We make camera modules and small precision parts, and our customers inspect roofs and solar fields and search for missing people. They now ask us for a complete foldable camera quadcopter drone, which we want to assemble on our own benches.

1. Volume is 30,000 a year. It is a mid-priced product: cost matters, but flight time and steady pictures come first.
2. It carries three modules that we stock. Thermal: 16 x 16 x 16.2 mm, barrel 12.5 mm. Tele: 8.5 x 8.5 x 16.2 mm, barrel 5.5 mm. Wide: 8.5 x 8.5 x 8.2 mm, barrel 5.5 mm.
3. The view stays steady in gusts. It pans at least 35° and rolls at least 25° each way, and tilts from 30° up to straight down.
4. It hovers for 0.6 h on a charge, at an average of 111 W. The battery is 14.4 V nominal, to suit our chargers.
5. Ready to fly it weighs less than 900 g, the limit of European class C1.
6. Folded, with propellers off, it fits a case pocket of 250 x 120 x 85 mm.
7. It folds and unfolds by hand. Full motor torque must not fold it in flight.
8. Propellers go on and off by hand, and can't be fitted to the wrong motor.
9. The battery shows its charge, comes out without tools, and stays in through a jolt of 10 g. The hanging camera survives the same jolt.
10. It starts from flat ground, with the camera free to tilt before take-off.
11. It works from 0 to 40 °C in dust, but not in rain.
12. Behind closed covers it takes a USB-C plug with a 12.35 x 6.5 mm overmould, and a 15 x 11 x 1 mm memory card.
13. Our depots must be able to change an arm, a board or the camera unit with hand tools and a soldering iron.

# The design

**1. Energy first, because the cells are a third of the mass**
The hover needs 111 W x 0.6 h = 67 Wh. Four 21700 cells of 3.6 V and 5 Ah give 72 Wh at 14.4 V, so 0.65 h, for 4 x 69 = 276 g. Four 18650 cells of 3.5 Ah give only 50 Wh. The cells lie two by two at 21.8 mm pitch. A flat row would be 87 mm wide, and with a 26 mm motor seat folded on each side it would pass the 120 mm limit.

**2. Propellers of 213 mm**
At 837 g the four discs ask for 8.2^1.5 / √(2 x 1.225 x 0.143) = 40 W of ideal power, so 111 W allows an overall efficiency of 36 %. Ideal power rises as diameter falls. At 190 mm the draw would be about 125 W and the flight 0.58 h.

**3. Arms on two levels**
The front and rear rotor axes on one side are 213 mm apart, so in plan the discs touch. The rear rotors therefore run 15 mm higher. Rotors on one level would need longer arms, and each folded arm would run into the other's hinge, since all hinges stand about 38 mm from the middle. So the front arms start at z 20 and fold back under the rear hinges. The rear arms start at z 36 and fold forward, stepping up 6 mm to pass 1 mm over the front hinge covers. The rear arms fold first.

**4. A hinge that locks itself**
A button-released bolt would need play to engage, and the arm would rattle. Instead a spring presses two face cams together.
- Each cam has two lobes that rise 2.4 mm over 36°. At the open stop the arm is held 33° short of the cams' valley. After 114° or 116° of folding it is pressed toward the opposite valley, so both ends are preloaded.
- The spring gives about 23 N/mm x 2.2 mm = 50 N. The holding torque is 50 N x 2.4 mm / 0.628 rad = 0.19 N m, against a motor reaction of 0.10 N m at most.
- A shouldered pin ties cams, spring and fork together, so the spring doesn't spread the plastic ears.

**5. Direct-drive rotors with handed propellers**
Hover takes about 10 W ideal per rotor. At 60 % propeller efficiency and an estimated 5,300 rpm that is 0.03 N m, against 0.05 rated. At 850 rpm/V a motor gives 0.0112 N m/A, so 9 A makes 0.10 N m. Gears would add mass and noise for torque that isn't needed. Each shaft runs in two 3 x 8 x 3 bearings.

Three hooks on the hub twist 30° into the motor's cap, and the drive presses them onto their stops. The hooks and slots are handed, so a wrong propeller stands on the cap and can't enter. The blades swing 90° each way for packing.

**6. Pan, then roll, then tilt**
A two-axis mount would leave the tele picture exposed to every yaw twitch. Three equal 18 mm direct-drive motors, rated 6 mN m with 15 mN m peak, turn the camera. The estimated need is 1.4 mN m in level flight and 3 mN m on the pan axis when the aircraft leans hard. Each motor has two 4 x 7 x 2.5 bearings, and a seventh carries the camera's far side. Lugs in notches stop pan at 40° and roll at 30° each way, and tilt at 40° up and 115° down. The unit floats on four hollow silicone dampers. One die-cast frame aligns the three modules.

**7. Cables through the joints**
A 22-way micro-coax harness passes the hollow gimbal shafts. Its plug measures 2.6 x 1.25 mm, 2.9 across the corners, and goes end first through 2.95 mm liners. Grommets hold the harness at each link, so that it twists only inside the shafts. The motor wires leave each arm beside its hinge barrel and slide through a window into a loose bow, which takes up their length as the arm folds.

**8. The belly is lid and heat sink**
A finned aluminium plate closes the board bay and gives its heat to the air outside. Thermal pads, squeezed by a fifth, join it to the processor and the drive board. All sockets of the main board face down, so one cover gives access to all its plugs. The compasses sit in the front legs, far from the battery leads.

**9. Battery catches**
Two side latches move 1.5 mm and bite about 1.2 mm under the body's wall. A 0.33 kg battery at 10 g pulls 32 N, so 16 N on each. Three contact blades a pole at 12 A carry 36 A, against a peak of 28 A. A button and four lamps show the charge.

**Making it at 30,000 a year**
- Body, covers and battery case: injection-moulded PC-ABS, flame-retardant for the case. Walls are 1.1 to 1.2 mm, and most inside corners are rounded by about half of that. Slides form the body's forks and side windows.
- Arms, legs, hubs and blades: moulded PA6-GF30, for stiffness. The arms are open channels with bonded covers, so they need no long cores.
- Belly plate, motor bases and caps, gimbal links, camera housing and frame: die-cast A380, with bearing seats turned afterwards.
- Hinge cams: metal injection moulded and case-hardened, since their flanks would be slow to mill.
- Hinge pins: cold-headed. Gimbal plates and cell tabs: stamped. Gimbal motor bases, bells and shafts: turned.
- Bought: cells, stators, magnet rings, rotor shafts, bearings, connectors, screws. The three camera modules come from the buyer's stock.

**Assembly**
1. Build and test boards, motors and battery. Fit motors, wires, covers and legs to the arms.
2. Slide the arms into their forks. Drop in springs and cams from above, and screw in the pins from below.
3. Fit the inertial board, then the tail and nose covers.
4. Fit the drive and main boards from below. Solder the motor wires and push in the plugs.
5. Build the gimbal with its harness threaded, and screw it up into the nose.
6. Close the belly. Drop in the battery and twist on the propellers.

**Service**
Four screws open the belly, and four more release the gimbal once it is unplugged. An arm needs its hinge cover off, its pin out with a 1.5 mm key, and its wires unsoldered. For a front arm the gimbal and the main board come out too, because the gimbal hangs from the nose cover and the wires are clipped above the board.

**Check against the brief**
1. Volume: tooling suits it. Not costed; that must be done before release. Bench assembly suits all but the main board, whose processor needs reflow soldering, and the battery, whose tabs are laser-welded and whose case is welded ultrasonically: the buyer must say whether such equipment is at hand.
2. Modules: met; all three have seats in one frame, 0.1 mm wider than they are.
3. View: ranges met, with pan 40°, roll 30°, tilt 40° up and 115° down. Steadiness to be tested. Roll ends at 30° because the camera then nears the pan arm.
4. Flight: 0.65 h if the hover holds 111 W and the cells give all 72 Wh; 0.6 h takes 93 % of it. To be tested, also at 0 °C. The chargers' plug must still be matched to the battery's socket.
5. Mass: 837 g estimated, only 7 % under 900 g, so not shown until a complete aircraft is weighed.
6. Folded: met. It is 216 mm long with the camera ahead and about 223 mm with it panned to its stop, 106 mm wide, and 74 mm high over the free hub springs.
7. Folding: met for torque, 0.19 against 0.10 N m. By hand: met, with 73 N x 3.8 mm = 0.28 N m at most, about 2 N at the motor plus friction. In hover the spring also holds the barrel flat, but at full thrust the arm may rise 1 to 2° through the fork's play. To be tested. A push of about 65 N on a folded front arm's hub is its estimated limit.
8. Propellers: met. They take a push of about 6 N and a twist, and a wrong hook overlaps the solid cap by about 0.7 mm.
9. Battery: display and removal met. The 10 g jolt is to be tested, for battery and camera.
10. Ground: met for tilt, with 3.1 mm under the camera. Full roll needs the aircraft in the air.
11. Climate: to be tested. The battery's board is estimated at 80 °C with 18 A in still air at 45 °C, and would overheat if the full peak current were held. The flight controller must therefore read the current from the battery's shunt and hold any lasting one to 18 A, against 111 / 12 = 9.3 A in hover on an empty pack at 12 V. That limit isn't in the model yet. Before release a test must show how long the 28 A peak may last. Long climbs and strong wind get less thrust. Bearings have shields only and the vents are open; a dust run must show whether seals and coated boards are needed.
12. Ports: the openings are met, 30 x 7.1 mm each behind a soft flap. The fit of plug and card in their sockets is to be tested.
13. Service: met for the arms, the camera unit and the boards in the body. The leg boards are bonded and change with their legs, the camera board with the camera unit, as its screws face the housing's rear wall and the optics are bonded in. Missed for the battery's board: its case is welded, so the battery is changed whole. Before release the buyer must accept the whole battery as the spare part, because with a case that opens the depots would solder beside live cells. If the buyer doesn't, such a case has to be worked out, with a way to disconnect the cells before soldering; the model has neither.

design.py (build123d, millimetres) builds the pieces and their assembly, and ends with product, the parts list, where each made piece names the folder of its shop programs. Its other words: bodies: what moves as one, the first standing still; joins: how the copies of a body hold; joints: a tree, each at 0 in the pose drawn; stops: copies that meet at the end of a range; followers: pushed along until they touch; springs: their two ends; cables: drawn only; order: each copy with the way it comes from, and how far; show: about six seconds of the product at work; yearly: how many are made in a year; spec: the ratings, loads, sizes and flows of such a product; drives: what moves each axis; tools: tool points with their payload; balances: it walks, flies, swims or balances. Part 1 of 4:

FILE: design.py
"""Folding camera quadcopter with a three-axis gimbal. The nose points to -y."""
import math
from functools import cache

from build123d import *


# ---------------------------------------------------------------- fuselage
WALL, DRAFT = 1.2, 0.7
BLEND, SHUT_OFF = 0.6, 3  # the radius of a moulding's inside corners, and the draft of an edge at which the mould's halves shut on each other
BELLY_SEAM, PACK_SEAM, STRIP_SEAM = 16, 47, 50  # heights of the seams
DECK_LOW, DECK_TOP = 25.3, 26.5  # floor of the battery well
CROWN, TOP, HUMP_TOP, PANEL_TOP = 55.5, 60, 63.5, 72.6
HALF, NOSE, NOSE_END, BULKHEAD, PACK_END = 31, -114.4, -56.7, -69.2, 36.7
WAIST, TAIL, SHOULDER = 27, 24.8, 35
REAR_PLAN = [(HALF, 40, 20), (25.3, 64, 20), (TAIL, 82.3, 9), (0, 83.5, 60)]
NOSE_PLAN = [(39.8, NOSE, 4), (42.7, -92.6, 6)]
SKIN_PLAN = [*NOSE_PLAN, (WAIST, -83.1, 4), (WAIST, -70, 5), (HALF, -64, 7), *REAR_PLAN]
ROOF_PLAN = [(34.5, -109, 4), (37.3, -94.6, 4), (24.6, -84.9, 5), (24.6, -69, 6), (26.5, -63, 6), (26.5, 36, 20), (21, 62, 20), (20.6, 78.5, 6), (0, 79.5, 60)]
TRUNK_PLAN = [(HALF, BULKHEAD, 2), *REAR_PLAN]
HUMP_FOOT, HUMP_ROOF = [(15.8, 20, 3), (15.8, 76.3, 6.5)], [(12.3, 22, 2), (12.3, 72.8, 4)]
PANEL_FOOT, PANEL_ROOF = [(24.7, -55, 1.5), (24.7, 27, 1.5)], [(18.7, -52, 3), (18.7, 23.4, 3)]
PACK_REAR = [(22, 45.6, 3), (0, 46.3, 60)]
WELL_PLAN = [(29.7, NOSE_END, 1.8), (29.7, 35.5, 2), *PACK_REAR]
TAIL_ROOM = [(28.7, 42.3, 1), (24, 64, 20), (23.5, 81.1, 7.7), (0, 82.2, 60), (-23.5, 81.1, 7.7), (-24, 64, 20), (-28.7, 42.3, 1),
             (-26.2, 42.3, 1), (-22.6, 46.9, 3), (22.6, 46.9, 3), (26.2, 42.3, 1)]
CHEEK = [(BULKHEAD + 2.5, 18, 0), (-76, 22, 15), (-90, 33.5, 30), (-103, 42.5, 25), (-118, 46.5, 0)]  # underside of the nose (y, z)
SEAM_RAMP = (-90, -106)  # where the nose seam climbs
GIMBAL_BAY = [(29.8, -112.4, 4), (29.8, BULKHEAD + 0.4, 1)]
STRIP_HALF, STRIP_TOP, STRIP_PROUD = 35.6, 55.2, 1.2
LENS_HALF, LENS_LOW = 10, 46.5  # status window in the tail
PORT_Y, PORT_LONG, PORT_LOW, PORT_TOP, PORT_LIP = -18, 30, 14, 21.1, 0.6  # takes a USB Type-C plug's overmould of 12.35 x 6.5
FLAP_THICK, TETHER_AT, TETHER_THICK, TETHER_LONG = 1.1, 17.3, 1.2, 7
PILOT, BOSS, CLEAR, COUNTERBORE = 1.6, 4.2, 2.2, 4.4  # for 2 mm thread-forming screws
TAIL_SCREW, TAIL_SEAT = (19, 77), 57
NOSE_SCREW, NOSE_SEAT = (36.2, -107), 46
BELLY_SCREWS, BELLY_SEAT = [(25.5, -63.3), (18, 75.5)], 13.7
BELLY_FACE, FIN_LOW, FIN_PITCH, FIN_THICK = 12, 9, 4, 1.3
FIN_SPANS = [(-58, 80)] * 4 + [(-58, 69)] * 2 + [(-43, 39)] * 2  # from the middle outward
BLOCK_PLAN, BLOCK_DROP, BLOCK_FINS = [(17.5, 2, 1.5), (17.5, 32, 1.5)], 2, 5  # the raised part of the heat sink
POD_PLAN, POD_LOW = [(9.6, -50, 3), (9.6, -9, 3)], 7
FEET, FOOT_SIZE, PAD = [(25.5, -51), (24.5, 47)], (4, 10), 1.5
FLOW_Y, RANGER_Y, BEAM_LAMP = -39, -20, (4.2, -29.5)  # what looks down through the belly
SENSOR_WELLS = [(FLOW_Y, 8.4, 11.2), (RANGER_Y, 11.5, 12.3)]  # y, the seat of its glass, its rim; the ranger's face is 0.25 from its glass
BEAM_D, BEAM_RIM, BEAM_FLANGE = 3, 12.2, (4, 0.8)
PADS = {"processor": 2.5, "drive": 4}  # thermal pads, squeezed by a fifth
SINKS, SINK_SIZE, SINK_TOP = {"processor": (0, 0), "drive": (0, 56)}, 14, 16

# ---------------------------------------------------------------- boards and wiring
BOARD_LOW, BOARD_THICK = 19.2, 1.6
# all sockets of the main board face the belly; the leads come down to them through its notches
MAIN_PLAN = [(27.8, -59.5, 2), (27.8, -51, 1), (24.5, -51, 1), (24.5, -38.5, 1), (28.6, -38.5, 1), (28.6, 19, 2), (19.5, 19, 0.8), (19.5, 17, 0.8), (12.5, 17, 0.8), (12.5, 19, 0.8)]
MAIN_SCREWS = [(24.3, -55.5), (24.3, 15.3)]
DRIVE_PLAN, DRIVE_SCREWS = [(27.8, 20, 2), (27.8, 42, 2), (22.6, 64, 2), (22.6, 71.5, 1), (14.5, 71.5, 1), (14.5, 79.5, 2)], [(24.3, 22.9), (10.5, 75.8)]
GNSS_PLAN, GNSS_SCREWS, GNSS_LOW, GNSS_THICK = [(21, 49, 2), (21, 70.5, 1), (14, 70.5, 1), (14, 79.5, 2)], [(17.5, 58)], 52.8, 1
PATCH, PATCH_HIGH, PATCH_Y = 25, 4, 62
IMU_SIZE, IMU_Y, IMU_FOAM, THIN_BOARD = 14, 70, 3, 0.8
SENSOR_PLAN, SENSOR_SCREWS, SENSOR_LOW = [(7.3, -48, 1.5), (7.3, -11, 1.5)], [(0, -45.3), (0, -13.7)], 14
PACK_BOARD_PLAN, PACK_SCREWS, PACK_BOARD_LOW, PACK_BOARD_THICK = [(26, 23.5, 1.5), (26, 36, 1.5), (20, 43.5, 1.5)], [(22.5, 33.3)], 52.6, 1.6
PROCESSOR_HIGH = 1.2
PLUG_Y, PLUG_BLADES, PLUG_PITCH = 36, 8, 2.5
BLADE_NETS = ["GND"] * 3 + ["SDA", "SCL"] + ["VBAT"] * 3  # from the aircraft's right to its left
RIBBON = ["VBAT"] * 12 + ["SHOT1", "SHOT3", "SCL", "SDA", "SHOT4", "SHOT2"] + ["GND"] * 12  # from the drive board to the main board, 0.5 A a way
PHASE_ROWS, PHASE_PITCH = {"front": (18.1, 33.6), "rear": (15.5, 61)}, 4.3  # the middle one of a left motor's three solder holes
TAIL_WAY, PHASE_HOLE = (0, 53, 12, 5), 1.6  # through the deck: for the tail's two plugs (x, y, width, length), and for each wire of a rear motor
HARNESS_WAY, HARNESS_RIBS = (4.4, 3.2), (27, 2.2)  # the bulkhead's notch (width, height), and the ribs above it (lower end, depth)
MOTOR_WIRE, WIRE_PITCH, WIRE_LOW, CLIP_REACH, CLIP_LONG = 1.2, 1.3, 1.7, 1.9, 3  # AWG 22; the lowest wire's height in an arm; from a clip's back to the wires
REAR_WINDOW, WINDOW_RAMP = (42.8, 51), 5.5  # a rear motor's wires pass the side wall between these y; outside, the window reaches so much further forward
WIRE_CLIP, WIRE_CLIP_WIDE, LEAD_CLIP, LEAD_CLIP_WIDE = (19.8, 6), 6, (19.5, -41.5), 2.8
LEAD_DEPTHS = (3.1, 2.45, 1.7)  # of a leg's two bundles of leads and its coaxial cable, under the deck
WIRE_BOW, LEAD_BOW, TAIL_BOW = 6.5, 12.5, 48  # how far in (x) or up (z) the loose bows reach that take up the wires when an arm folds
CAMERA_LANES = {kind: [f"{kind.upper()}_{lane}" for lane in ("CLOCK_P", "CLOCK_N", "DATA_P", "DATA_N")] for kind in ("wide", "thermal", "tele")}
HARNESS = [*sum(CAMERA_LANES.values(), []), "GND", "GND", "GND", "CAM_SDA", "CAM_SCL", "G_SDA", "G_SCL", "+3V3", "+3V3", "+3V3"]
LEG_LEADS, SATELLITE_LEADS = ["SCL", "SDA", "GND", "LAMP", "+5V"], ["STATUS", "+3V3", "TX", "RX", "GND"]
# plugs and solder points, in their board's coordinates; the main, drive and sensor boards lie face down
PLUGS = {"main": dict(drive=(0, 11.3), gimbal=(-12, -56.2), camera=(3.4, -56), satellite=(16, 11), inertial=(-16, 11), sensor=(19.5, -30.5), leg=(19, -41.5), antenna=(19.5, -49)),
         "drive": dict(main=(0, 27.5)), "satellite": dict(main=(0, 53)), "inertial": dict(main=(0, -3.2)), "sensor": dict(main=(0, -30.5)),
         "leg": dict(leads=(-3.2, 25.2), antenna=(-5.5, 21)), "camera": dict(harness=(-7.4, 4.6), thermal=(8.8, 0), tele=(-1, -7.2), wide=(-1, 7.2)),
         "joint": dict(winding=(2.7, 5.6), sensor=(3.4, -3.9)),
         "pack": dict(minus=(-20.5, 26.5), plus=(11.6, 26.6), out_minus=(-16.5, 40), out_plus=(23.8, 26.6), taps=(6, 25.3), thermistor=(1, 25.3), data=(-17.3, 32.2))}

# ---------------------------------------------------------------- battery
CELL_D, CELL_LONG, CELL_Y, CELL_PITCH = 21.2, 70.2, -14.3, 21.8  # size 21700
TUB_LOW, TUB_WALL, PACK_PLAY = 26.7, 1.1, 0.3
CRADLE_GAP = 4.6  # the cradles end so far to each side of where a cell lies on the floor
CELL_LOW = TUB_LOW + TUB_WALL + CELL_D / 2
THERMISTOR_D, THERMISTOR_Y, THERMISTOR_Z = 2.4, (11, 17), CELL_LOW + CELL_PITCH - 4  # under the gap between the upper two cells
LID_SEAM = PACK_SEAM + WALL
TAB_THICK, TAB_WIDE = 0.3, 9
VENT_X, VENT_Y, VENT_PITCH, VENTS, VENT_SIZE, VENT_SLANT = 21.5, 3.2, 4.5, 7, (3.6, 1.6), 50
BUTTON_Y, BUTTON_SIZE = 31, (19, 8)
SWITCH_BODY, SWITCH_HIGH, SWITCH_TRAVEL, BUTTON_PLAY = 3.5, 4.3, 0.25, 0.3
BUTTON_SPRING = dict(wire=0.3, outer=5.2, active_coils=2, free_length=6, fitted_length=3.7)
LAMP_Y, LAMP_PITCH, LAMP_D = 39.4, 6, 1.8
LATCH_Y, LATCH_TRAVEL, LATCH_RIB, LATCH_PLAY, KEY_PROUD = -10, 1.5, 23, 0.15, 1.5
LATCH_KEY, LATCH_BARB = (15, LID_SEAM + 0.05, 54.4), (8, 41, 44.5)  # width, bottom, top; the key rests on the tub's rim, right over the barb
LATCH_BOX, LATCH_ROCK = (19, 39.5, 55.2), 0.6  # the slider, and room over it: it rocks as the barb rides over the body's rim
LATCH_SPRING = dict(wire=0.35, outer=3.2, active_coils=5, free_length=9.5, fitted_length=7)

# ---------------------------------------------------------------- arms; heights count from the underside of the arm, shift moves the beam off the line from hinge to motor
ARMS = {
    "front": dict(hinge=(38.5, -54.5), level=20, angle=-24, long=130, half=4.6, shift=0, end_half=5.8, end_low=0, end_top=12.5, seat=7, rest=25,
                  ear=[(29, -68.9, 0), (47.6, -66.8, 6), (49, -48, 6), (29, -42, 0)], core=[(31.5, -67.2, 1.3), (43.2, -65.9, 1.3), (39, -63.2, 2), (31.5, -63.2, 1.3)]),
    "rear": dict(hinge=(37.5, 49.5), level=36, angle=27, long=124, half=4.3, shift=1.4, end_half=4.9, end_low=6, end_top=14, seat=6, rest=WAIST + 0.1,
                 ear=[(24, 40.4, 0), (46.6, 41, 6), (47.6, 57.8, 8), (24, 65.8, 0)], core=[(28.2, 58.2, 1.3), (40.5, 58.4, 1.3), (26.9, 63.4, 1.3)]),
}
ARM_HIGH, ROOT_HALF, ROOT_HIGH, ARM_WALL, COVER_THICK = 11.5, 5.7, 13.5, 1.4, 1
BARREL_D, BARREL_HIGH, BARREL_BORE, BARREL_FLOOR = 14, 14.3, 9.7, 1.3
EAR_LOW, EAR_SEAM, EAR_TOP, EAR_SCREW = -3, 17.2, 21, 5.5
SEAT_D, SEAT_FLOOR, SEAT_HIGH = 26, 3, 10
CAM_D, CAM_RISE, CAM_VALLEY, CAM_BASE = 9.4, 2.4, 15.7, 1.2
CAM_CREST, CAM_RAMP, CAM_PRELOAD = 42, 36, 33  # degrees: each of two lobes, its flanks, and how far the open stop holds it out of its valley
FLANGE_D, FLANGE_LOW, FLANGE_TOP, KEY_WIDE, KEY_REACH = 11.8, 16.2, 18.4, 2.2, 5.6
LUG_WIDE, LUG_LOW, LUG_REACH = 4.6, 14.9, (7, 7.8)  # the fixed cam's two lugs, inboard and outboard, go right through the ear
PIN_D, PIN_HEAD, PIN_SEAT, PIN_SHOULDER, PIN_THREAD = 3, (5, 1.4), -1.5, 15.85, 2.5  # the shoulder seats in the fixed cam, so the fork is not drawn shut
THREAD_LOW, THREAD_TOP, THREAD_BOSS = 16.7, 19.4, 4
CAM_LIFT = CAM_RISE * (CAM_PRELOAD + CAM_CREST + CAM_RAMP - 90) / CAM_RAMP
SLIDER_VALLEY = CAM_VALLEY - CAM_RISE - CAM_LIFT
HINGE_SPRING = dict(wire=1.3, outer=9.2, active_coils=2.5, free_length=11.6, fitted_length=round(SLIDER_VALLEY - CAM_BASE - BARREL_FLOOR, 2))
LEG_CUP, LEG_SCREW, LEG_TIP = 5, (4.4, 8.4), -6
LEG_TOP = ARMS["front"]["level"] + ARMS["front"]["seat"]
ARM_LENS_WIDE, ARM_LENS_PROUD = 6.5, 1.2
LEG_BOARD_PLAN = [(-8, 2.7, 0.5), (-4, 2.7, 0.5), (3.2, 23.2, 1), (10.2, 23.2, 0.5), (10.2, 26.7, 0.5), (-8, 26.7, 0.5)]

# ---------------------------------------------------------------- rotor motors; heights count from the base's underside
MOTOR_D, MOTOR_HIGH, MOTOR_CIRCLE, BASE_THICK = 25, 22.5, 15, 3.2
TUBE_D, TUBE_TOP, TUBE_BORE, STATOR_LOW, STATOR_HIGH, STATOR_D = 10, 16.5, 7, 9, 7, 20.6
MOTOR_BEARING, LOWER_BEARING, BOND_PLAY = (3, 8, 3), 2, 0.025  # MR83; room for retaining compound round an outer ring
RING_LOW, RING_TOP, RING_BORE, SPIGOT_LOW, CAP_THICK, CAP_BOSS = 7.5, 19.5, 23.6, 17.7, 1.5, 7
RING_IRON, MOTOR_TEETH, MOTOR_BUILD = 0.9, (12, 1.7, 1, 0.6), 0.85  # the steel behind the magnets; slots, tooth, yoke and tip of the stator; the depth of its winding
SHAFT_D, SHAFT_LOW, SHAFT_LONG, SHAFT_GRIP, COLLAR_D, COLLAR_THICK = 3, 0.3, 28, 2.97, 6, 1.6
SHAFT_SLIP, BEARING_SPACER = 0.01, (4, 3.05, TUBE_TOP - LOWER_BEARING - 2 * MOTOR_BEARING[2])
HOOKS, HOOK_ARC, HOOK_LEG, HOOK_FOOT, HOOK_TWIST, HOOK_CATCH = (90, 210, 330), 18, (6.5, 8.1), 10, 30, 0.4  # the bayonet
HOOK_KEY, POCKET_RUN = 12, 5  # degrees by which a hook's leg reaches past its foot, into the slot, and the foot's pocket runs on into the slot's eye
SLOT_EYE = (9.2, 48, 2.2)  # the round hole at a slot's end: radius, degrees from the window, diameter

# ---------------------------------------------------------------- propellers; heights count from the top of the motor
PIVOT, PIVOT_D, HUB_LOW, HUB_DECK, HUB_POST, HUB_TOP, HUB_D, HUB_WIDE = 8.7, 4.6, 0.7, 2.2, 5.3, 8.6, 16.2, 10.8
HUB_END, HUB_SEAT, ROOT_D, ROOT_THICK, BLADE_PITCH, BLADE_FOLD = 13.6, 6.8, 9.2, 2.7, 84, 90
HUB_SPRING, SPRING_RECESS = dict(wire=0.5, outer=5.2, active_coils=2.5, free_length=7.2, fitted_length=4.8), 0.6
GATE_FLAT = 0.6  # off the root's round end, so that what is left of the gate swings clear of the hub
BLADE_WASHER = (4.8, 8.6, 0.12, 0.8)  # bore, outside, thickness, free height; 3 N as fitted
# distance from the pivot, trailing edge, leading edge, thickness, share of the full twist
BLADE_ROWS = [(5, -4.1, 4.1, 2.5, 0), (7, -4.2, 4.3, 2.5, 0), (9.5, -4.9, 5.2, 2.4, 0.2), (12, -6.3, 6.5, 2.2, 0.45), (16, -8.4, 7.8, 2, 0.7), (20, -10.5, 9, 1.8, 0.86),
              (25, -11.9, 10, 1.7, 0.96), (30, -12.3, 10.5, 1.6, 1), (36, -11.9, 10.7, 1.5, 1), (44, -10.8, 10.6, 1.4, 1), (53, -9.3, 10.3, 1.3, 1), (62, -7.7, 10, 1.2, 1),
              (71, -6.1, 9.7, 1.1, 1), (79, -4.6, 9.5, 1.1, 1), (86, -3.4, 9.2, 1, 1), (90.5, -2.7, 8.4, 1, 1), (93.5, -2.6, 7, 1, 1), (96, -2.4, 5, 1, 1), (98, -1.6, 2, 1, 1)]
BLADE_EDGE, BLADE_CAMBER, BLADE_FULLNESS = 0.3, 0.03, (0, 0.85, 1, 0.8, 0.45, 0)  # the trailing edge's thickness; camber by chord; thickening from nose to tail
BLADE_WALL, BLADE_RUN = 0.85, 1  # nose and tail reach the least wall that fills within this run
# as it stands: arm, side, spin (1 anticlockwise), direction of the hub, swing of its two blades
ROTORS = {"front left": ("front", 1, -1, 46, (-3, 3)), "front right": ("front", -1, 1, 122, (3, -1)),
          "rear left": ("rear", 1, 1, 9, (-54, -57)), "rear right": ("rear", -1, -1, 83, (-46, -44))}

# ---------------------------------------------------------------- gimbal
YAW_Y, YAW_POSE, ROLL_Z, PITCH_AHEAD = -98, -6.5, 21, 13.5
GIMBAL_D, GIMBAL_LONG, GIMBAL_FLANGE, GIMBAL_TUBE, GIMBAL_TUBE_TOP, GIMBAL_PILOT, GIMBAL_SCREW = 18, 8.8, 2, 8.4, 6.4, 1, 6.2
GIMBAL_BEARING, GIMBAL_BEARINGS, GIMBAL_LAND = (4, 7, 2.5), (0.6, 3.9), 6.2  # MR74
GIMBAL_STATOR, GIMBAL_STACK, GIMBAL_RING, BELL_BORE, BELL_SKIRT, BELL_FLOOR = 13.8, (3.05, 5.85), (2.5, 6), 16.4, 2.3, 6.8
GIMBAL_IRON, GIMBAL_TEETH, GIMBAL_BUILD = 0.7, (12, 1.3, 0.65, 0.4), 0.7  # as for the rotor motors
GIMBAL_SHAFT_BORE, GIMBAL_COLLAR, ANGLE_MAGNET = 3.2, 4.9, (6, 1.6)
LINK_PLATE, LINK_BAR, LINK_WIDE, DRUM_D, DRUM_LONG, LINK_SEAT = 1.2, 2.4, 10, 21.8, 5.3, 1.1
CAP_D, CAP_HIGH, CAP_SEAT, JOINT_BOARD_D = 19.6, 3.5, 1.8, 17
SMALL_CLEAR, SMALL_COUNTERBORE = 1.8, 3.6  # for M1.6
CAP_SPACER = (2.5, 1.7, CAP_SEAT)  # carries a screw's clamp past the cap and the board
GIMBAL_RANGES = {"yaw": (-40, 40), "roll": (-30, 30), "pitch": (-115, 40)}  # from stop to stop
STOP_WIDE, STOP_RADII, STOP_BITE = 3, (9.6, 11.4), 1.4  # a lug on each link runs in a notch of the link before
PITCH_STOP_AT, YAW_STOP_OUT = 45, 1  # the pitch lug's angle on its motor; how much further out the yaw lug stands, for the carrier's wider hole
LEAD_HOLE = (0, 6.3, 1.8)  # for the leads of a gimbal motor's winding
LINER, SLEEVE = (3.1, 2.95), (1.7, 1.4)  # tubes that keep the harness and those leads off the metal
HARNESS_PLUG, HARNESS_PITCH = (10.4, 2.6, 1.25), 0.4  # 22 ways of micro-coaxial cable; the plug is 2.9 across its corners, and passes the liners and grommets end first
LINK_SLOT, GROMMET_WALL, GROMMET_LONG = (7, 4.2), 0.75, 3  # where the harness crosses a link
YAW_HUB_FRONT = 3  # the yaw arm ends so far ahead of its axis, clear of the rolled camera's corners
YAW_BELL, YOKE_BACK, PITCH_BELL, YOKE_END, IDLER_SCREW = 43.8, 21.5, -13.6, 21.3, (23.5, 2.4)
YAW_FLANGE = YAW_BELL + GIMBAL_LONG
ROLL_FLANGE = YOKE_BACK + LINK_BAR + GIMBAL_LONG  # behind the pitch axis
PITCH_FLANGE = PITCH_BELL - GIMBAL_LONG
IDLER_IN, IDLER_OUT = 19.3, 24.8
PLATE_THICK, CARRIER_TOP, DAMPER_NECK, DAMPER_D, DAMPER_BORE, DAMPER_WALL = 1.2, 46.5, 4, 8, 2.6, 0.6
DAMPERS, CARRIER_SCREWS = [(18.5, -105), (14.5, -82)], [(27, -93.5), (21, -74.5)]
CAMERA_SIDE, CAMERA_SEAM, CAMERA_END = -17.5, 16.3, 18.5
CAMERA_PLAN = [(-14.5, -13.5, 5.5), (15.5, -13.5, 8), (15.5, 13.5, 8), (-7, 13.5, 8), (-14.5, 11, 3)]  # (y, z)
CAMERA_SCREW, CAMERA_FACE, CAMERA_BOARD_X, CAMERA_BOARD_Y, CAMERA_BOARD_SIZE = (11.5, 8.4), -15, 2, 5, (25, 21)
CAMERA_BOARD_SCREWS = [(6.5, 6), (6.5, -6)]  # into the thermal camera's back
# x, z, side of the body, its rear face, barrel, window
LENSES = {"thermal": (7, 0, 16, CAMERA_BOARD_Y, 12.5, 14.5), "tele": (-6.4, 5.1, 8.5, CAMERA_BOARD_Y, 5.5, 7), "wide": (-6.4, -5.1, 8.5, -3, 5.5, 7)}
WINDOW_THICK, WINDOW_SEAT, MODULE_FRONT = 0.7, -14, -11.2
FRAME_PLAN, FRAME_RIB = (-10.2, 15, -9.3, 9.3), 3  # x and z of the frame that the three cameras sit in

# ---------------------------------------------------------------- worked out
NOSE_SEAM = ARMS["front"]["level"] + EAR_SEAM
TAIL_SEAM = ARMS["rear"]["level"] + EAR_SEAM
BOARD_TOP = BOARD_LOW + BOARD_THICK
PACK_BOARD_TOP = PACK_BOARD_LOW + PACK_BOARD_THICK
SIDES = (1, -1)
UP = (Align.CENTER, Align.CENTER, Align.MIN)
CUT = Mode.SUBTRACT


# ================================================================ shapes that many pieces share
def both(half):
    """An outline from its half on the +x side."""
    return [*half, *[(-x, y, r) for x, y, r in reversed(half) if x]]


def pairs(places):
    return [(side * x, y) for x, y in places for side in SIDES]


def polar(radius, angle, centre=(0, 0)):
    return centre[0] + radius * math.cos(math.radians(angle)), centre[1] + radius * math.sin(math.radians(angle))


def oblong(x0, x1, y0, y1, radius=0):
    return [(x0, y0, radius), (x1, y0, radius), (x1, y1, radius), (x0, y1, radius)]


def centred(x, y, wide, long, radius=0):
    return oblong(x - wide / 2, x + wide / 2, y - long / 2, y + long / 2, radius)


def outline(corners, z=0, inset=0):
    """The closed wire through the corners, with their radii, drawn in by inset."""
    if sum(a[0] * b[1] - a[1] * b[0] for a, b in zip(corners, corners[1:] + corners[:1])) < 0:
        corners = corners[::-1]
    points, bends = [Vector(x, y, z) for x, y, _ in corners], []
    for k, (point, (_, _, radius)) in enumerate(zip(points, corners)):
        before, after = (point - points[k - 1]).normalized(), (points[(k + 1) % len(points)] - point).normalized()
        turn = math.atan2(before.cross(after).Z, before.dot(after))
        corner = point + Vector(0, 0, 1).cross(before + after) * (inset / (1 + before.dot(after)))
        reach = max(radius - inset * math.copysign(1, turn), 0.5) * math.tan(abs(turn) / 2) if radius else 0
        bends.append((corner - before * reach, before, corner + after * reach, radius))
    edges = []
    for k, (start, way, end, radius) in enumerate(bends):
        if radius:
            edges.append(Edge.make_tangent_arc(start, way, end))
        edges.append(Edge.make_line(end, bends[(k + 1) % len(bends)][0]))
    return Wire(edges)


def prism(corners, z0, z1, draft=0, inset=0, at=None):
    """The outline from z0 to z1, true to size at z0 or at; a positive draft narrows it upward."""
    solid = Solid.extrude(Face(outline(corners, z0, inset)), (0, 0, z1 - z0))
    if draft:
        walls = [face for face in solid.faces() if abs(face.normal_at().Z) < 0.5]
        solid = solid.draft(walls, Plane.XY.offset(z0 if at is None else at), draft)
    return solid


def rounded(solid, radius, end=-1):
    """The solid with its top (or, with end 0, bottom) edges rounded."""
    return solid.fillet(radius, solid.faces().sort_by(Axis.Z)[end].edges())


def inside_corners(solid, where):
    """The edges in its hollow corners, picked by their middle and their direction."""
    faces, corners = {}, []
    for face in solid.faces():
        for edge in face.edges():
            faces.setdefault(edge, []).append(face)
    for edge, pair in faces.items():
        if len(pair) == 2 and where(edge @ 0.5, edge % 0.5):
            first, second = (face.normal_at(edge @ 0.5) for face in pair)
            if first.cross(edge % 0.5).dot(second) > 0.3:
                corners.append(edge)
    return corners


def across(corners, x0, x1, draft=0, inset=0, at=None):
    """A side profile (y, z, radius) from x0 to x1."""
    return Plane.YZ * prism(corners, x0, x1, draft, inset, at)


def along(corners, y0, y1, draft=0):
    """A front profile (x, z, radius) from y0 to y1; a positive draft narrows it toward y1."""
    return Plane.XZ * prism(corners, -y0, -y1, math.copysign(1, y0 - y1) * draft)


def post(x, y, d, z0, z1, draft=0):
    """A round boss or hole that is d across at z0; a positive draft narrows it toward z1."""
    start, high = Plane((x, y, z0), x_dir=(1, 0, 0), z_dir=(0, 0, z1 - z0)), abs(z1 - z0)
    if draft:
        return Solid.make_cone(d / 2, d / 2 - high * math.tan(math.radians(draft)), high, start)
    return Solid.make_cylinder(d / 2, high, start)


def boss(x, y, d, tip, root, draft):
    """A round boss that is d across at its tip, blended into the face at root."""
    foot, sunk = d / 2 + lean(abs(tip - root), draft), root + math.copysign(0.5, root - tip)
    section = [(0, tip, 0), (d / 2, tip, 0), (foot, root, BLEND), (foot + BLEND + 0.1, root, 0), (foot + BLEND + 0.1, sunk, 0), (0, sunk, 0)]
    return Pos(x, y) * Solid.revolve(Face(Plane.XZ * outline(section)), 360, Axis.Z)


def sector(r0, r1, middle, arc, z0, z1):
    """Part of a ring."""
    section = Face(Wire.make_polygon([(r0, 0, z0), (r1, 0, z0), (r1, 0, z1), (r0, 0, z1)]))
    return Solid.revolve(section, arc, Axis.Z).rotate(Axis.Z, middle - arc / 2)


def turned(profile):
    """A round piece about z from its section (radius, z)."""
    return Solid.revolve(Face(Wire.make_polygon([(r, 0, z) for r, z in profile])), 360, Axis.Z)


def crown(foot, roof, z0, z1, inset=0):
    """A rounded shoulder that leads from one outline in to another."""
    last, sections = math.radians(78), []
    for k in range(5):
        share = (1 - math.cos(last * k / 4)) / (1 - math.cos(last))
        corners = [tuple(a + (b - a) * share for a, b in zip(p, q)) for p, q in zip(foot, roof)]
        sections.append(outline(corners, z0 + (z1 - z0) * math.sin(last * k / 4) / math.sin(last), inset))
    return Solid.make_loft(sections)


def twin(*shapes):
    """The shapes and their mirror images on the -x side."""
    return [*shapes, *[shape.mirror(Plane.YZ) for shape in shapes]]


def lean(high, angle=DRAFT):
    return high * math.tan(math.radians(angle))


# ================================================================ fuselage
@cache
def skin(wall=0):
    """The upper body from nose to tail with its hump, from which the three covers are cut; with a wall, the room inside."""
    inset = wall + lean(CROWN - PACK_SEAM)
    with BuildPart() as body:
        add(Solid.make_loft([outline(both(SKIN_PLAN), NOSE_SEAM - 2, wall + lean(NOSE_SEAM - 2 - PACK_SEAM)), outline(both(SKIN_PLAN), CROWN, inset)], ruled=True))
        add(crown(both(SKIN_PLAN), both(ROOF_PLAN), CROWN, TOP - wall, inset))
        add(crown(both(HUMP_FOOT), both(HUMP_ROOF), TOP - 1 - wall, HUMP_TOP - wall, wall))
    return body.part.solid()


def panel(wall=0):
    """The raised top of the battery, over its upper two cells."""
    return rounded(Solid.make_loft([outline(both(PANEL_FOOT), TOP - 1 - wall, wall - lean(wall, 24)), outline(both(PANEL_ROOF), PANEL_TOP - wall, wall * 0.65)], ruled=True), 2 - wall)


def hinge_place(end):
    """Origin of the left arm as it stands open."""
    arm = ARMS[end]
    return Pos(*arm["hinge"], arm["level"]) * Rot(0, 0, arm["angle"])


def fold_way(end, side=1):
    """1 if that arm folds anticlockwise."""
    return side if end == "front" else -side


def fold_angle(end):
    """From the open stop until the motor seat lies on the body."""
    arm = ARMS[end]
    return abs(arm["angle"]) + 90 - math.degrees(math.asin((arm["rest"] + SEAT_D / 2 - arm["hinge"][0]) / arm["long"]))


def fork_gap(end):
    """The room of the arm's root between two ears; its slanted flank is the open stop."""
    arm, web = ARMS[end], -fold_way(end)
    (x, y), z, angle = arm["hinge"], arm["level"], abs(arm["angle"])
    flank = lambda u: (ROOT_HALF + 0.02) / math.cos(math.radians(angle)) + lean(u, angle)
    reach = BARREL_D / 2 + 0.45
    knee = (reach - flank(0)) / lean(1, angle)
    plan = [(x - 16, y + web * (reach - 0.25), 0), (x + knee, y + web * reach, 0), (x + 16, y + web * flank(16), 0), (x + 16, y - web * 16, 0), (x - 16, y - web * 16, 0)]
    low, high, flare = z - 0.02, z + BARREL_HIGH + 0.25, lambda u: lean(u + BARREL_D / 2, 0.55)
    wedge = [(x - 17, low - flare(-17), 0), (x + 17, low - flare(17), 0), (x + 17, high + flare(17), 0), (x - 17, high + flare(-17), 0)]
    return prism(plan, z - 2, z + 17) & along(wedge, y - 20, y + 20)


def flange(top, play=0):
    """The fixed cam's flange with its two lugs; the outboard one takes the cover screw, the inboard one stays under the cover's seam."""
    inboard, outboard = (prism(oblong(0, reach, -LUG_WIDE / 2, LUG_WIDE / 2, 0.6), LUG_LOW - 10 * play, high, inset=-play) for reach, high in zip(LUG_REACH, (EAR_SEAM - 0.1 + 2 * play, top)))
    return post(0, 0, FLANGE_D + 2 * play, FLANGE_LOW, top).fuse(inboard.mirror(Plane.YZ), outboard)


def fork(end):
    """The two ears that hold a left arm."""
    arm = ARMS[end]
    z, place = arm["level"], hinge_place(end)
    with BuildPart() as ears:
        add(rounded(prism(arm["ear"], z + EAR_LOW, z + EAR_SEAM, -DRAFT, at=z + EAR_SEAM), 0.8, 0))
        add(fork_gap(end), mode=CUT)
        keyways = prism(centred(0, 0, KEY_WIDE + 0.4, 2 * KEY_REACH + 0.3), BARREL_HIGH - 1, EAR_SEAM).rotate(Axis.Z, fold_way(end) * CAM_PRELOAD)
        add([place * cut for cut in (flange(EAR_SEAM + 1, 0.08), post(0, 0, CAM_D + 0.3, BARREL_HIGH - 1, EAR_SEAM), keyways,
                                     post(0, 0, PIN_D + 0.1, EAR_LOW, 1), post(0, 0, PIN_HEAD[0] + 0.3, EAR_LOW, PIN_SEAT))], mode=CUT)
    return ears.part.solid()


def fork_corners(body, end):
    """Where two forks' ears and webs meet each other and the wall, but for the web's foot, which the open arm fills."""
    (_, y), z = ARMS[end]["hinge"], ARMS[end]["level"]
    web_foot = lambda at, way: abs(at.Z - z) < 1 and abs(way.X) > 0.6 and (at.Y - y) * fold_way(end) < 0
    corners = inside_corners(body, lambda at, way: abs(at.Y - y) < 17 and z + EAR_LOW - 0.1 < at.Z < z + BARREL_HIGH + 0.5 and not web_foot(at, way))
    return [edge for edge in corners if edge.length > 4 and not edge.is_closed]


def fork_core(end):
    """Lightens the web between the ears."""
    top = ARMS[end]["level"] + EAR_SEAM
    return rounded(prism(ARMS[end]["core"], ARMS[end]["level"] + EAR_LOW + 1.6, top, -0.55, at=top), BLEND, 0)


def over_cheek(lift=0):
    """All that lies above the nose's underside, raised by lift."""
    return across([*[(y, z + lift, r) for y, z, r in CHEEK], (CHEEK[-1][0], 70, 0), (CHEEK[0][0], 70, 0)], -60, 60)


def over_nose_seam():
    return across([(-30, NOSE_SEAM, 0), (SEAM_RAMP[0], NOSE_SEAM, 5), (SEAM_RAMP[1], STRIP_SEAM, 5), (-200, STRIP_SEAM, 0), (-200, 150, 0), (-30, 150, 0)], -150, 150)


def chin_plan(rear):
    return both([*NOSE_PLAN, (SHOULDER, -87.9, 3), (SHOULDER, rear, 0)])


def chin_room():
    """Inside the cheeks and across the gimbal's bay; the mould's halves shut on its floor and on its leaning rear wall."""
    back, low, high = BULKHEAD - 2.9, BELLY_SEAM - 1, STRIP_SEAM + 3
    ahead = across([(back + lean(low - NOSE_SEAM, SHUT_OFF), low, 0), (back + lean(high - NOSE_SEAM, SHUT_OFF), high, 0), (NOSE - 5, high, 0), (NOSE - 5, low, 0)], -60, 60)
    room = (prism(chin_plan(BULKHEAD), BELLY_SEAM, STRIP_SEAM + 2, -DRAFT, WALL + 0.1, PACK_SEAM) & over_cheek(1.9) & ahead).solid()
    floor, rear = room.faces().filter_by(lambda face: face.normal_at().Z < -0.3), room.faces().sort_by(Axis.Y)[-1]
    rim = [edge for edge in floor.edges() if sum(edge in face.edges() for face in floor) == 1]
    return room.fillet(BLEND, rim + rear.edges().filter_by(lambda edge: abs((edge % 0.5).Z) > 0.9))


def chin():
    """The lower half of the nose: two cheeks round the gimbal's bay."""
    with BuildPart() as nose:
        add(prism(chin_plan(BULKHEAD + 2.3), BELLY_SEAM, STRIP_SEAM + 1, -DRAFT, at=PACK_SEAM) & over_cheek())
        fillet([edge for edge in nose.edges() if sum(face.normal_at().Z < -0.3 for face in nose.faces() if edge in face.edges()) == 1 and edge.center().Y < BULKHEAD], 1.8)
        add(over_nose_seam(), mode=CUT)
        add(chin_room().cut(*[post(x, y, 6.8, NOSE_SEAT + 2.2, 35, -1) for x, y in pairs([NOSE_SCREW])]), mode=CUT)
        for x, y in pairs([NOSE_SCREW]):
            add([post(x, y, COUNTERBORE, NOSE_SEAT, 35, -1), post(x, y, CLEAR, NOSE_SEAT, STRIP_SEAM), post(x, y, BOSS + 0.2, NOSE_SEAT + WALL, STRIP_SEAM)], mode=CUT)
    return nose.part.solid()


def rear_window():
    """Its front side is a ramp that leads the wires out to the folded arm's notch."""
    (first, last), (inner, outer), level = REAR_WINDOW, (HALF - 4.2, HALF + 1), ARMS["rear"]["level"]
    ends = [outline(oblong(y, last, level + 0.6, level + 6, 1.2), x, -lean(x - inner, SHUT_OFF)) for x, y in ((inner, first), (outer, first - WINDOW_RAMP))]
    return Plane.YZ * Solid.make_loft(ends, ruled=True)


def side_windows():
    """Ways through the left wall for the arm wires, flared so that they slide, and for the battery's barb."""
    return [across(oblong(-51.5, -42.6, ARMS["front"]["level"] + 0.6, DECK_LOW - 0.2, 1.2), HALF - 3, HALF + 1, -3), rear_window(),
            across(oblong(LATCH_Y - LATCH_BARB[0] / 2 - 0.3, LATCH_Y + LATCH_BARB[0] / 2 + 0.3, LATCH_BARB[1] - 0.3, LATCH_BARB[2] + 0.1), HALF - 2, HALF + 1)]


PORT_FACE = HALF - lean(PACK_SEAM - PORT_TOP)


def port_notch(z0, z1, draft):
    """The left port's opening lies partly in the body and partly in the belly plate."""
    return prism(centred(HALF - 0.75, PORT_Y, 3.5, PORT_LONG), z0, z1, draft, at=BELLY_SEAM)


def port_cuts():
    """In the body, for the left flap: the opening, a recess for the lip, and a notch for the tether, which the belly plate closes."""
    recess = oblong(PORT_FACE - PORT_LIP, HALF + 3, PORT_Y - TETHER_AT - 1.6, PORT_Y + PORT_LONG / 2 + 3)
    return [port_notch(BELLY_SEAM - 1, PORT_TOP, 0.55), prism(recess, BELLY_SEAM - 1, PORT_TOP + 0.8, 0.55, at=PORT_TOP + 0.8),
            prism(centred(HALF - 0.75, PORT_Y - TETHER_AT, 3.5, TETHER_THICK + 0.3), BELLY_SEAM - 1, BELLY_SEAM + TETHER_THICK + 0.3)]


def both_ports(*shapes):
    """The right port is the left one turned half round."""
    return [*shapes, *[shape.rotate(Axis((0, PORT_Y, 0), (0, 0, 1)), 180) for shape in shapes]]


def gimbal_bay():
    return prism(both(GIMBAL_BAY), BELLY_SEAM - 1, STRIP_SEAM + 1, DRAFT)


def body_rooms():
    """The board bay under the deck; over it the battery well, and the rooms ahead of it and behind it."""
    bay = prism(both([(HALF, BULKHEAD, 2.6), *REAR_PLAN]), BELLY_SEAM, DECK_LOW, DRAFT, WALL + 0.45)
    wells = [(both(WELL_PLAN), PACK_SEAM), (oblong(-29.4, 29.4, BULKHEAD + 1.5, NOSE_END - 1.2, 1.5), NOSE_SEAM), (TAIL_ROOM, PACK_SEAM)]
    return [rounded(bay, BLEND), *[rounded(prism(plan, DECK_TOP, TOP, -DRAFT, at=at), BLEND, 0) for plan, at in wells]]


def rim_steps():
    """What is taken off the body's rim for the nose cover and for the battery."""
    return [prism(oblong(-90, 90, -80, NOSE_END), NOSE_SEAM, 90, -DRAFT, at=PACK_SEAM), prism(oblong(-90, 90, -60, PACK_END), PACK_SEAM, 90, -DRAFT),
            prism(centred(0, NOSE_END, 2 * WELL_PLAN[0][0], 8), NOSE_SEAM, 90, -DRAFT, at=PACK_SEAM)]


def phase_holes(end):
    """x of a left motor's three solder holes."""
    return [PHASE_ROWS[end][0] + k * PHASE_PITCH for k in (-1, 0, 1)]


def deck_ways():
    """For the tail's plugs, the blade header, and the rear motors' wires, which their holes lead to the drive board's."""
    ways = [prism(centred(*way, 1.5), DECK_LOW - 1, DECK_TOP + 1) for way in (TAIL_WAY, (0, PLUG_Y, PLUG_BLADES * PLUG_PITCH + 5, 9.4))]
    return ways + twin(*[post(x, PHASE_ROWS["rear"][1], PHASE_HOLE, DECK_LOW - 1, DECK_TOP + 1) for x in phase_holes("rear")])


def fence(x, y, wide, long, face, high):
    """A low rim on the deck that locates a bonded piece of that size."""
    low, top, way = min(face, face + high), max(face, face + high), math.copysign(1, high)
    return prism(centred(x, y, wide + 2.4, long + 2.4, 1.3), low, top, way, at=face) - prism(centred(x, y, wide + 0.3, long + 0.3), low, top, -way, at=face)


def lens_notch():
    return prism(oblong(-LENS_HALF, LENS_HALF, 80, 100), LENS_LOW, TOP, -SHUT_OFF)


def make_main_body():
    board_bosses, belly_bosses, tail_bosses = pairs(MAIN_SCREWS + DRIVE_SCREWS), pairs(BELLY_SCREWS), pairs([TAIL_SCREW])
    with BuildPart() as body:
        add(prism(both(TRUNK_PLAN), BELLY_SEAM, TAIL_SEAM, -DRAFT, at=PACK_SEAM))
        add(rim_steps(), mode=CUT)
        add([chin(), *twin(fork("front"), fork("rear"))])
        for end in ARMS:
            fillet(fork_corners(body.part, end), BLEND)
        add([gimbal_bay(), *body_rooms(), *twin(*map(fork_core, ARMS))], mode=CUT)
        # bosses, fences for the inertial board's foam and the clips, and two ribs that hold the gimbal's harness
        add([boss(x, y, BOSS, BOARD_TOP, DECK_LOW, 1) for x, y in board_bosses])
        add([boss(x, y, BOSS, BELLY_SEAT + WALL, DECK_LOW, DRAFT) for x, y in belly_bosses])
        add([boss(x, y, BOSS - 0.2, TAIL_SEAT - WALL, DECK_TOP, 0.55) for x, y in tail_bosses])
        add(twin(Pos(*TAIL_SCREW) * prism(oblong(0, 3.4, -1.8, 1.8), DECK_TOP - 0.5, TAIL_SEAM, 0.55, at=TAIL_SEAM).rotate(Axis.Z, 48)))
        add([fence(0, IMU_Y, IMU_SIZE, IMU_SIZE, DECK_TOP, 1), *twin(fence(*WIRE_CLIP, WIRE_CLIP_WIDE, CLIP_LONG, DECK_LOW, -0.8), fence(*LEAD_CLIP, CLIP_LONG, LEAD_CLIP_WIDE, DECK_LOW, -0.8))])
        (wide, high), (low, deep) = HARNESS_WAY, HARNESS_RIBS
        add(twin(prism(oblong(wide / 2, wide / 2 + 1, BULKHEAD - deep, BULKHEAD + 1), low, NOSE_SEAM, -DRAFT, at=NOSE_SEAM)))
        add(prism(centred(0, BULKHEAD + 1, wide, 4), BELLY_SEAM - 1, BELLY_SEAM + high, 3, at=BELLY_SEAM + high), mode=CUT)
        add([post(x, y, PILOT, BOARD_TOP, DECK_TOP - 0.7) for x, y in board_bosses], mode=CUT)
        add([post(x, y, PILOT, BELLY_SEAT, BELLY_SEAT + 7) for x, y in belly_bosses], mode=CUT)
        add([post(x, y, PILOT, TAIL_SEAT, TAIL_SEAT - 7.5) for x, y in tail_bosses], mode=CUT)
        add([*deck_ways(), *twin(*side_windows()), *both_ports(*port_cuts()), lens_notch()], mode=CUT)
    return body.part


def ear_screw(end):
    return polar(EAR_SCREW, ARMS[end]["angle"], ARMS[end]["hinge"])


def ear_pad(end):
    """The pad under a left ear's cover that bears on the fixed cam's lug."""
    return hinge_place(end) * prism(oblong(EAR_SCREW - 3.3, EAR_SCREW + 9, -3.3, 3.3, 3), FLANGE_TOP, EAR_TOP + 1, -1)


def ear_hole(end):
    z, at = ARMS[end]["level"], ear_screw(end)
    return post(*at, COUNTERBORE, z + FLANGE_TOP + 1, z + EAR_TOP + 1, -1) + post(*at, CLEAR, z + FLANGE_TOP - 1, z + EAR_TOP)


def nose_zone(wall=0):
    return prism(oblong(-70, 70, -130, NOSE_END - 0.1), NOSE_SEAM - 3, PANEL_TOP, DRAFT, wall, NOSE_SEAM)


def nose_ears(wall=0):
    """The cover's shoulders and its two ears."""
    _, outer, inner, _ = ARMS["front"]["ear"]
    plan = both([(SHOULDER, -89.6, 1.5), (SHOULDER, -68.2, 3), outer, inner, (HALF + 0.25, -42.7, 1.4), (HALF + 0.25, NOSE_END - 0.6, 0.6)])
    solid = prism(plan, NOSE_SEAM - 1, ARMS["front"]["level"] + EAR_TOP - wall, 1, wall, NOSE_SEAM)
    return rounded(solid, 0.4 if wall else 1)


def nose_room(wall=WALL):
    return (skin(wall) & nose_zone(wall)) + nose_ears(wall)


def strip_notch():
    return prism(oblong(-STRIP_HALF, STRIP_HALF, NOSE - 3, NOSE + 2.2), STRIP_SEAM - 1, STRIP_TOP, SHUT_OFF, at=STRIP_TOP)


def make_nose_cover():
    with BuildPart() as cover:
        add([skin() & nose_zone(), nose_ears()])
        add(nose_room().cut(*twin(ear_pad("front"))), mode=CUT)
        add(over_nose_seam(), mode=Mode.INTERSECT)
        add([post(x, y, BOSS, NOSE_SEAT + WALL, TOP, -DRAFT) & skin(WALL / 2) for x, y in pairs([NOSE_SCREW])])
        add([boss(x, y, BOSS, CARRIER_TOP, TOP - WALL, DRAFT) for x, y in pairs(CARRIER_SCREWS)])
        fillet(inside_corners(cover.part, lambda at, way: abs(at.Y - NOSE_END + WALL) < 0.6 and abs(at.X) < HALF), BLEND)
        add([post(x, y, PILOT, NOSE_SEAT, NOSE_SEAT + 6.8) for x, y in pairs([NOSE_SCREW] + CARRIER_SCREWS)], mode=CUT)
        add(twin(ear_hole("front")), mode=CUT)
        add(strip_notch(), mode=CUT)
    return cover.part


def make_nose_strip():
    """The dark window across the nose, with a tongue that fills the cover's notch."""
    face = oblong(-STRIP_HALF - 1.4, STRIP_HALF + 1.4, STRIP_SEAM - 0.4, STRIP_TOP + 0.4, 2.4)
    with BuildPart() as strip:
        add(Plane.XZ * rounded(prism(face, -NOSE + 0.05, -NOSE + 0.05 + STRIP_PROUD, 2), 0.4))
        add(along(oblong(-STRIP_HALF + 0.1, STRIP_HALF - 0.1, STRIP_SEAM, STRIP_TOP - 0.2, 0.8), NOSE - 0.1, NOSE + 1.2))
    return strip.part

def tail_zone(wall=0):
    seam = both([(60, PACK_END, 0), (28.8, PACK_END, 2), *PACK_REAR])
    return prism([*seam, (-60, 100, 0), (60, 100, 0)], TAIL_SEAM - wall, PANEL_TOP, DRAFT, wall, TAIL_SEAM)


def tail_ears(wall=0):
    _, outer, inner, root = ARMS["rear"]["ear"]
    solid = prism(both([(0, 40.2, 60), outer, inner, (*root[:2], 3)]), TAIL_SEAM - 2, ARMS["rear"]["level"] + EAR_TOP - wall, 1, wall, TAIL_SEAM)
    return solid if wall else rounded(solid, 1)


def tail_room(wall=WALL):
    return (skin(wall) + tail_ears(wall)) & tail_zone(wall)


def make_tail_cover():
    with BuildPart() as cover:
        add((skin() + tail_ears()) & tail_zone())
        bosses = [post(x, y, 6.6, TAIL_SEAT - WALL - 1, TOP + 1, -1) for x, y in pairs([TAIL_SCREW])]
        bosses += [post(x, y, BOSS, GNSS_LOW + GNSS_THICK, TOP + 1, -1) for x, y in pairs(GNSS_SCREWS)]
        add(tail_room().cut(*bosses, *twin(ear_pad("rear"))), mode=CUT)
        for x, y in pairs([TAIL_SCREW]):
            add([post(x, y, COUNTERBORE, TAIL_SEAT, TOP + 1, -1), post(x, y, CLEAR, TAIL_SEAM, TOP), post(x, y, BOSS, TAIL_SEAT - WALL, TAIL_SEAM, -1)], mode=CUT)
        add([post(x, y, PILOT, GNSS_LOW, TOP - 1.4) for x, y in pairs(GNSS_SCREWS)], mode=CUT)
        add(twin(ear_hole("rear")), mode=CUT)
    return cover.part


def make_tail_lens():
    """Status window, with a flange inside the tail's wall."""
    inside, half, top = TAIL_ROOM[3][1] - 0.7, LENS_HALF - 0.1, TAIL_SEAM - 0.15
    with BuildPart() as lens:
        add(along(both([(half, LENS_LOW, 0.6), (half + lean(top - LENS_LOW, SHUT_OFF), top, 0.6)]), inside - 0.1, inside + 1.9))
        add(along(oblong(-LENS_HALF - 1, LENS_HALF + 1, LENS_LOW - 1, top, 0.6), inside, inside - 1.2))
    return lens.part


def make_port_flap():
    """Soft plug over the sockets, with a bead at each end, a tab for a fingernail and a tether; x = 0 is the wall's outside, y = 0 the port's middle."""
    half, seam, back = PORT_LONG / 2 - 0.1, BELLY_SEAM + 0.05, -FLAP_THICK
    bead = [(back + 0.3, half - 1.3, 0), (back - 2, half - 1.3, 0), (back - 2, half - 0.1, 0), (back - 1, half + 0.8, 0), (back - 0.5, half + 0.8, 0), (back - 0.3, half, 0), (back + 0.3, half, 0)]
    tab = [(-0.3, half - 2.3, 0), (1.3, half - 0.6, 0.6), (1.3, half + 2, 0), (0.5, half + 2, 0), (0.5, half + 0.9, 0), (-0.3, half + 0.9, 0)]
    with BuildPart() as flap:
        add([prism(oblong(back, 0, -half, half), PORT_LOW + 0.05, seam), prism(oblong(back, 0, -half, half), seam, PORT_TOP - 0.05, 0.55)])
        add(prism(oblong(-PORT_LIP, 0, -TETHER_AT - 1.4, half + 0.9), seam, PORT_TOP + 0.7, 0.55))
        add([prism(plan, seam, seam + 2.9) for plan in (bead, [(x, -y, r) for x, y, r in bead], tab)])
        tether = [oblong(-TETHER_LONG, -0.1, -TETHER_AT - TETHER_THICK / 2, -TETHER_AT + TETHER_THICK / 2), centred(-TETHER_LONG, -TETHER_AT, TETHER_THICK, 4)]
        add([prism(plan, seam, seam + TETHER_THICK) for plan in tether])
    return flap.part


def make_wire_clip():
    """Holds a motor's three wires side by side; its back is bonded in a fence under the deck."""
    half = WIRE_PITCH + MOTOR_WIRE / 2
    with BuildPart() as clip:
        add(prism(oblong(-WIRE_CLIP_WIDE / 2, WIRE_CLIP_WIDE / 2, 0, CLIP_REACH + 1.6, 0.6), 0, CLIP_LONG, 0.55))
        add([prism(centred(0, CLIP_REACH, 2 * half, MOTOR_WIRE, 0.55), 0, CLIP_LONG, -0.55), prism(centred(0, CLIP_REACH + 1.2, 1, 2), 0, CLIP_LONG, -0.55)], mode=CUT)
    return clip.part


def make_lead_clip():
    """Grips a leg's leads behind their loose bow, so that folding the arm doesn't pull on their plugs; bonded in a fence under the deck."""
    low, _, top = LEAD_DEPTHS
    with BuildPart() as clip:
        add(prism(oblong(-LEAD_CLIP_WIDE / 2, LEAD_CLIP_WIDE / 2, 0, low + 0.9, 0.5), 0, CLIP_LONG))
        add([post(0, top, 0.8, 0, CLIP_LONG), prism(oblong(-0.3, 0.3, top, low + 0.3, 0.25), 0, CLIP_LONG), prism(oblong(-0.2, 0.2, low, low + 1), 0, CLIP_LONG)], mode=CUT)
    return clip.part


def foot_plan(x, y):
    return centred(x, y, *FOOT_SIZE, 1.2)


def belly_vents():
    return [prism(centred((k - 2.5) * FIN_PITCH, y, 2.2, 5, 1), BELLY_FACE - 0.5, BELLY_FACE + WALL, 5, at=BELLY_FACE) for k in range(6) for y in (-55, BLOCK_PLAN[1][1] + 3.5, 76)]


def sensor_sights():
    """Flared openings under the two sensors' glasses."""
    return [post(0, y, LENSES["wide"][5] - 1, seat, POD_LOW - 1, -10) for y, seat, _ in SENSOR_WELLS]


def rim_notches():
    return both_ports(port_notch(PORT_LOW, BELLY_SEAM + 1, -1))


def make_belly_plate():
    """Finned heat sink that closes the board bay, with four feet and the sensor pod, in which each sensor and lamp has a well of its own."""
    plan, floor, shrink = both(TRUNK_PLAN), BELLY_FACE + WALL, lean(PACK_SEAM - BELLY_SEAM)
    (_, start, _), (_, end, _), glass = *BLOCK_PLAN, LENSES["wide"][5]
    fin = lambda k, span, drop: prism(oblong(k * FIN_PITCH - FIN_THICK / 2, k * FIN_PITCH + FIN_THICK / 2, *span), FIN_LOW - drop, BELLY_FACE + 0.5 - drop, -3, at=BELLY_FACE - drop)
    with BuildPart() as plate:
        add(rounded(prism(plan, BELLY_FACE, BELLY_SEAM, -3, shrink, BELLY_SEAM), 1.5, 0))
        add([fin(k, FIN_SPANS[abs(k)], 0) for k in range(1 - len(FIN_SPANS), len(FIN_SPANS))])
        add(prism(both(BLOCK_PLAN), BELLY_FACE - BLOCK_DROP, BELLY_FACE + 0.5, -3))
        add([fin(k, (start + 0.5, end - 0.5), BLOCK_DROP) for k in range(1 - BLOCK_FINS, BLOCK_FINS)])
        add(rounded(prism(both(POD_PLAN), POD_LOW, BELLY_FACE + 0.5, -3, at=BELLY_FACE), 1, 0))
        add([prism(foot_plan(x, y), PAD, BELLY_FACE + 0.5, -2) for x, y in pairs(FEET)])
        room = rounded(prism(plan, floor, BELLY_SEAM + 1, -5, shrink + WALL, BELLY_SEAM), 0.8, 0)
        room = room.fuse(prism(both(POD_PLAN), POD_LOW + WALL, floor + 0.5, -4, WALL, BELLY_FACE), prism(both(BLOCK_PLAN), floor - BLOCK_DROP, floor + 0.5, -4, WALL + 0.2))
        bosses = [post(x, y, 7, BELLY_SEAM, BELLY_FACE, -3) for x, y in pairs(BELLY_SCREWS)]
        bosses += [prism(centred(x, y + math.copysign(2, y - BEAM_LAMP[1]), 3.8, 7.8, 1.7), POD_LOW, SENSOR_LOW, 3, at=SENSOR_LOW) for x, y in SENSOR_SCREWS]
        bosses += [post(0, y, glass + 2.2, rim, POD_LOW, -3) for y, _, rim in SENSOR_WELLS] + [post(x, y, BEAM_D + 2.2, BEAM_RIM, POD_LOW, -3) for x, y in pairs([BEAM_LAMP])]
        add(room.cut(*bosses), mode=CUT)
        add([prism(centred(x, y, SINK_SIZE, SINK_SIZE, 1.5), BELLY_FACE + 0.2, SINK_TOP, 5, at=SINK_TOP) for x, y in SINKS.values()])
        add(prism(oblong(-SINK_SIZE / 2 - 0.4, SINK_SIZE / 2 + 0.4, start + 0.5, SINK_SIZE / 2 + 0.4, 1), floor - BLOCK_DROP - 0.5, BELLY_FACE + 0.2))
        for x, y in pairs(BELLY_SCREWS):
            add([post(x, y, COUNTERBORE, BELLY_SEAT, FIN_LOW, -5), post(x, y, 2.5, BELLY_FACE, BELLY_SEAM), post(x, y, BOSS + 0.2, BELLY_SEAT + WALL, BELLY_SEAM + 1, -5)], mode=CUT)
        add([post(0, y, glass + 0.15, seat, rim + 0.1, -2) for y, seat, rim in SENSOR_WELLS], mode=CUT)
        add([post(x, y, 1.6, SENSOR_LOW, SENSOR_LOW - 5) for x, y in SENSOR_SCREWS], mode=CUT)  # M1.6
        add([post(x, y, BEAM_D + 0.1, BEAM_RIM, POD_LOW - 1, 2) for x, y in pairs([BEAM_LAMP])], mode=CUT)
        add([*belly_vents(), *sensor_sights(), *rim_notches()], mode=CUT)
    return plate.part


def make_beam_lens():
    """Leads a landing lamp's light out through its well."""
    with BuildPart() as lens:
        add([post(0, 0, BEAM_D, BEAM_RIM, POD_LOW + 0.2, 2), post(0, 0, BEAM_FLANGE[0], BEAM_RIM, BEAM_RIM + BEAM_FLANGE[1], 2)])
    return lens.part


def sheet(corners, thick, holes=()):
    """A flat piece on z = 0 with holes (x, y, d)."""
    with BuildPart() as flat:
        with BuildSketch():
            add(Face(outline(corners)))
            for x, y, d in holes:
                with Locations((x, y)):
                    Circle(d / 2, mode=CUT)
        extrude(amount=thick, dir=(0, 0, 1))
    return flat.part


def make_foot_pad():
    return sheet(foot_plan(0, 0), PAD)


PAD_PLAN = centred(0, 0, SINK_SIZE - 1, SINK_SIZE - 1, 1)


def make_processor_pad():
    return sheet(PAD_PLAN, PADS["processor"])


def make_drive_pad():
    return sheet(PAD_PLAN, PADS["drive"])


def make_imu_foam():
    return sheet(centred(0, 0, IMU_SIZE, IMU_SIZE, 1), IMU_FOAM)


# ================================================================ battery
def pack_zone(wall=0, low=LID_SEAM):
    plan = both([(36, NOSE_END, 0), (36, PACK_END, 0), (28.8, PACK_END, 2), *PACK_REAR])
    return prism(plan, low - wall, PANEL_TOP + 1, DRAFT, PACK_PLAY + wall, LID_SEAM)


def pack_room(wall=TUB_WALL):
    return (skin(wall) & pack_zone(wall)) + panel(wall)


def latch_guides(seam, foot):
    """Ribs that rise from foot in one half of the case: two beside each latch, and two that keep it from sliding up or down."""
    (wide, low, high), way = LATCH_BOX, math.copysign(1, seam - foot)
    rib = lambda y, end: prism(centred(HALF - 1, LATCH_Y + y, 11.4, 1), min(foot, end), max(foot, end), way * 0.55, at=end)
    return twin(*[rib(side * (wide / 2 + LATCH_PLAY + 0.72), seam) for side in SIDES], *[rib(side * 5.7, low - LATCH_PLAY if way > 0 else high + LATCH_ROCK) for side in SIDES])


def latch_stops():
    """Shoulders in the lid beside each key. With the tub's wall they stop the latch above and below its spring, so that it rests square."""
    inner, outer = LATCH_KEY[0] / 2 + 0.5, LATCH_BOX[0] / 2 + 0.8
    return twin(*[prism(oblong(latch_face(), HALF + 1, LATCH_Y + side * inner, LATCH_Y + side * outer), LID_SEAM - 2, TOP, -0.55, at=LATCH_BOX[2]) for side in SIDES])
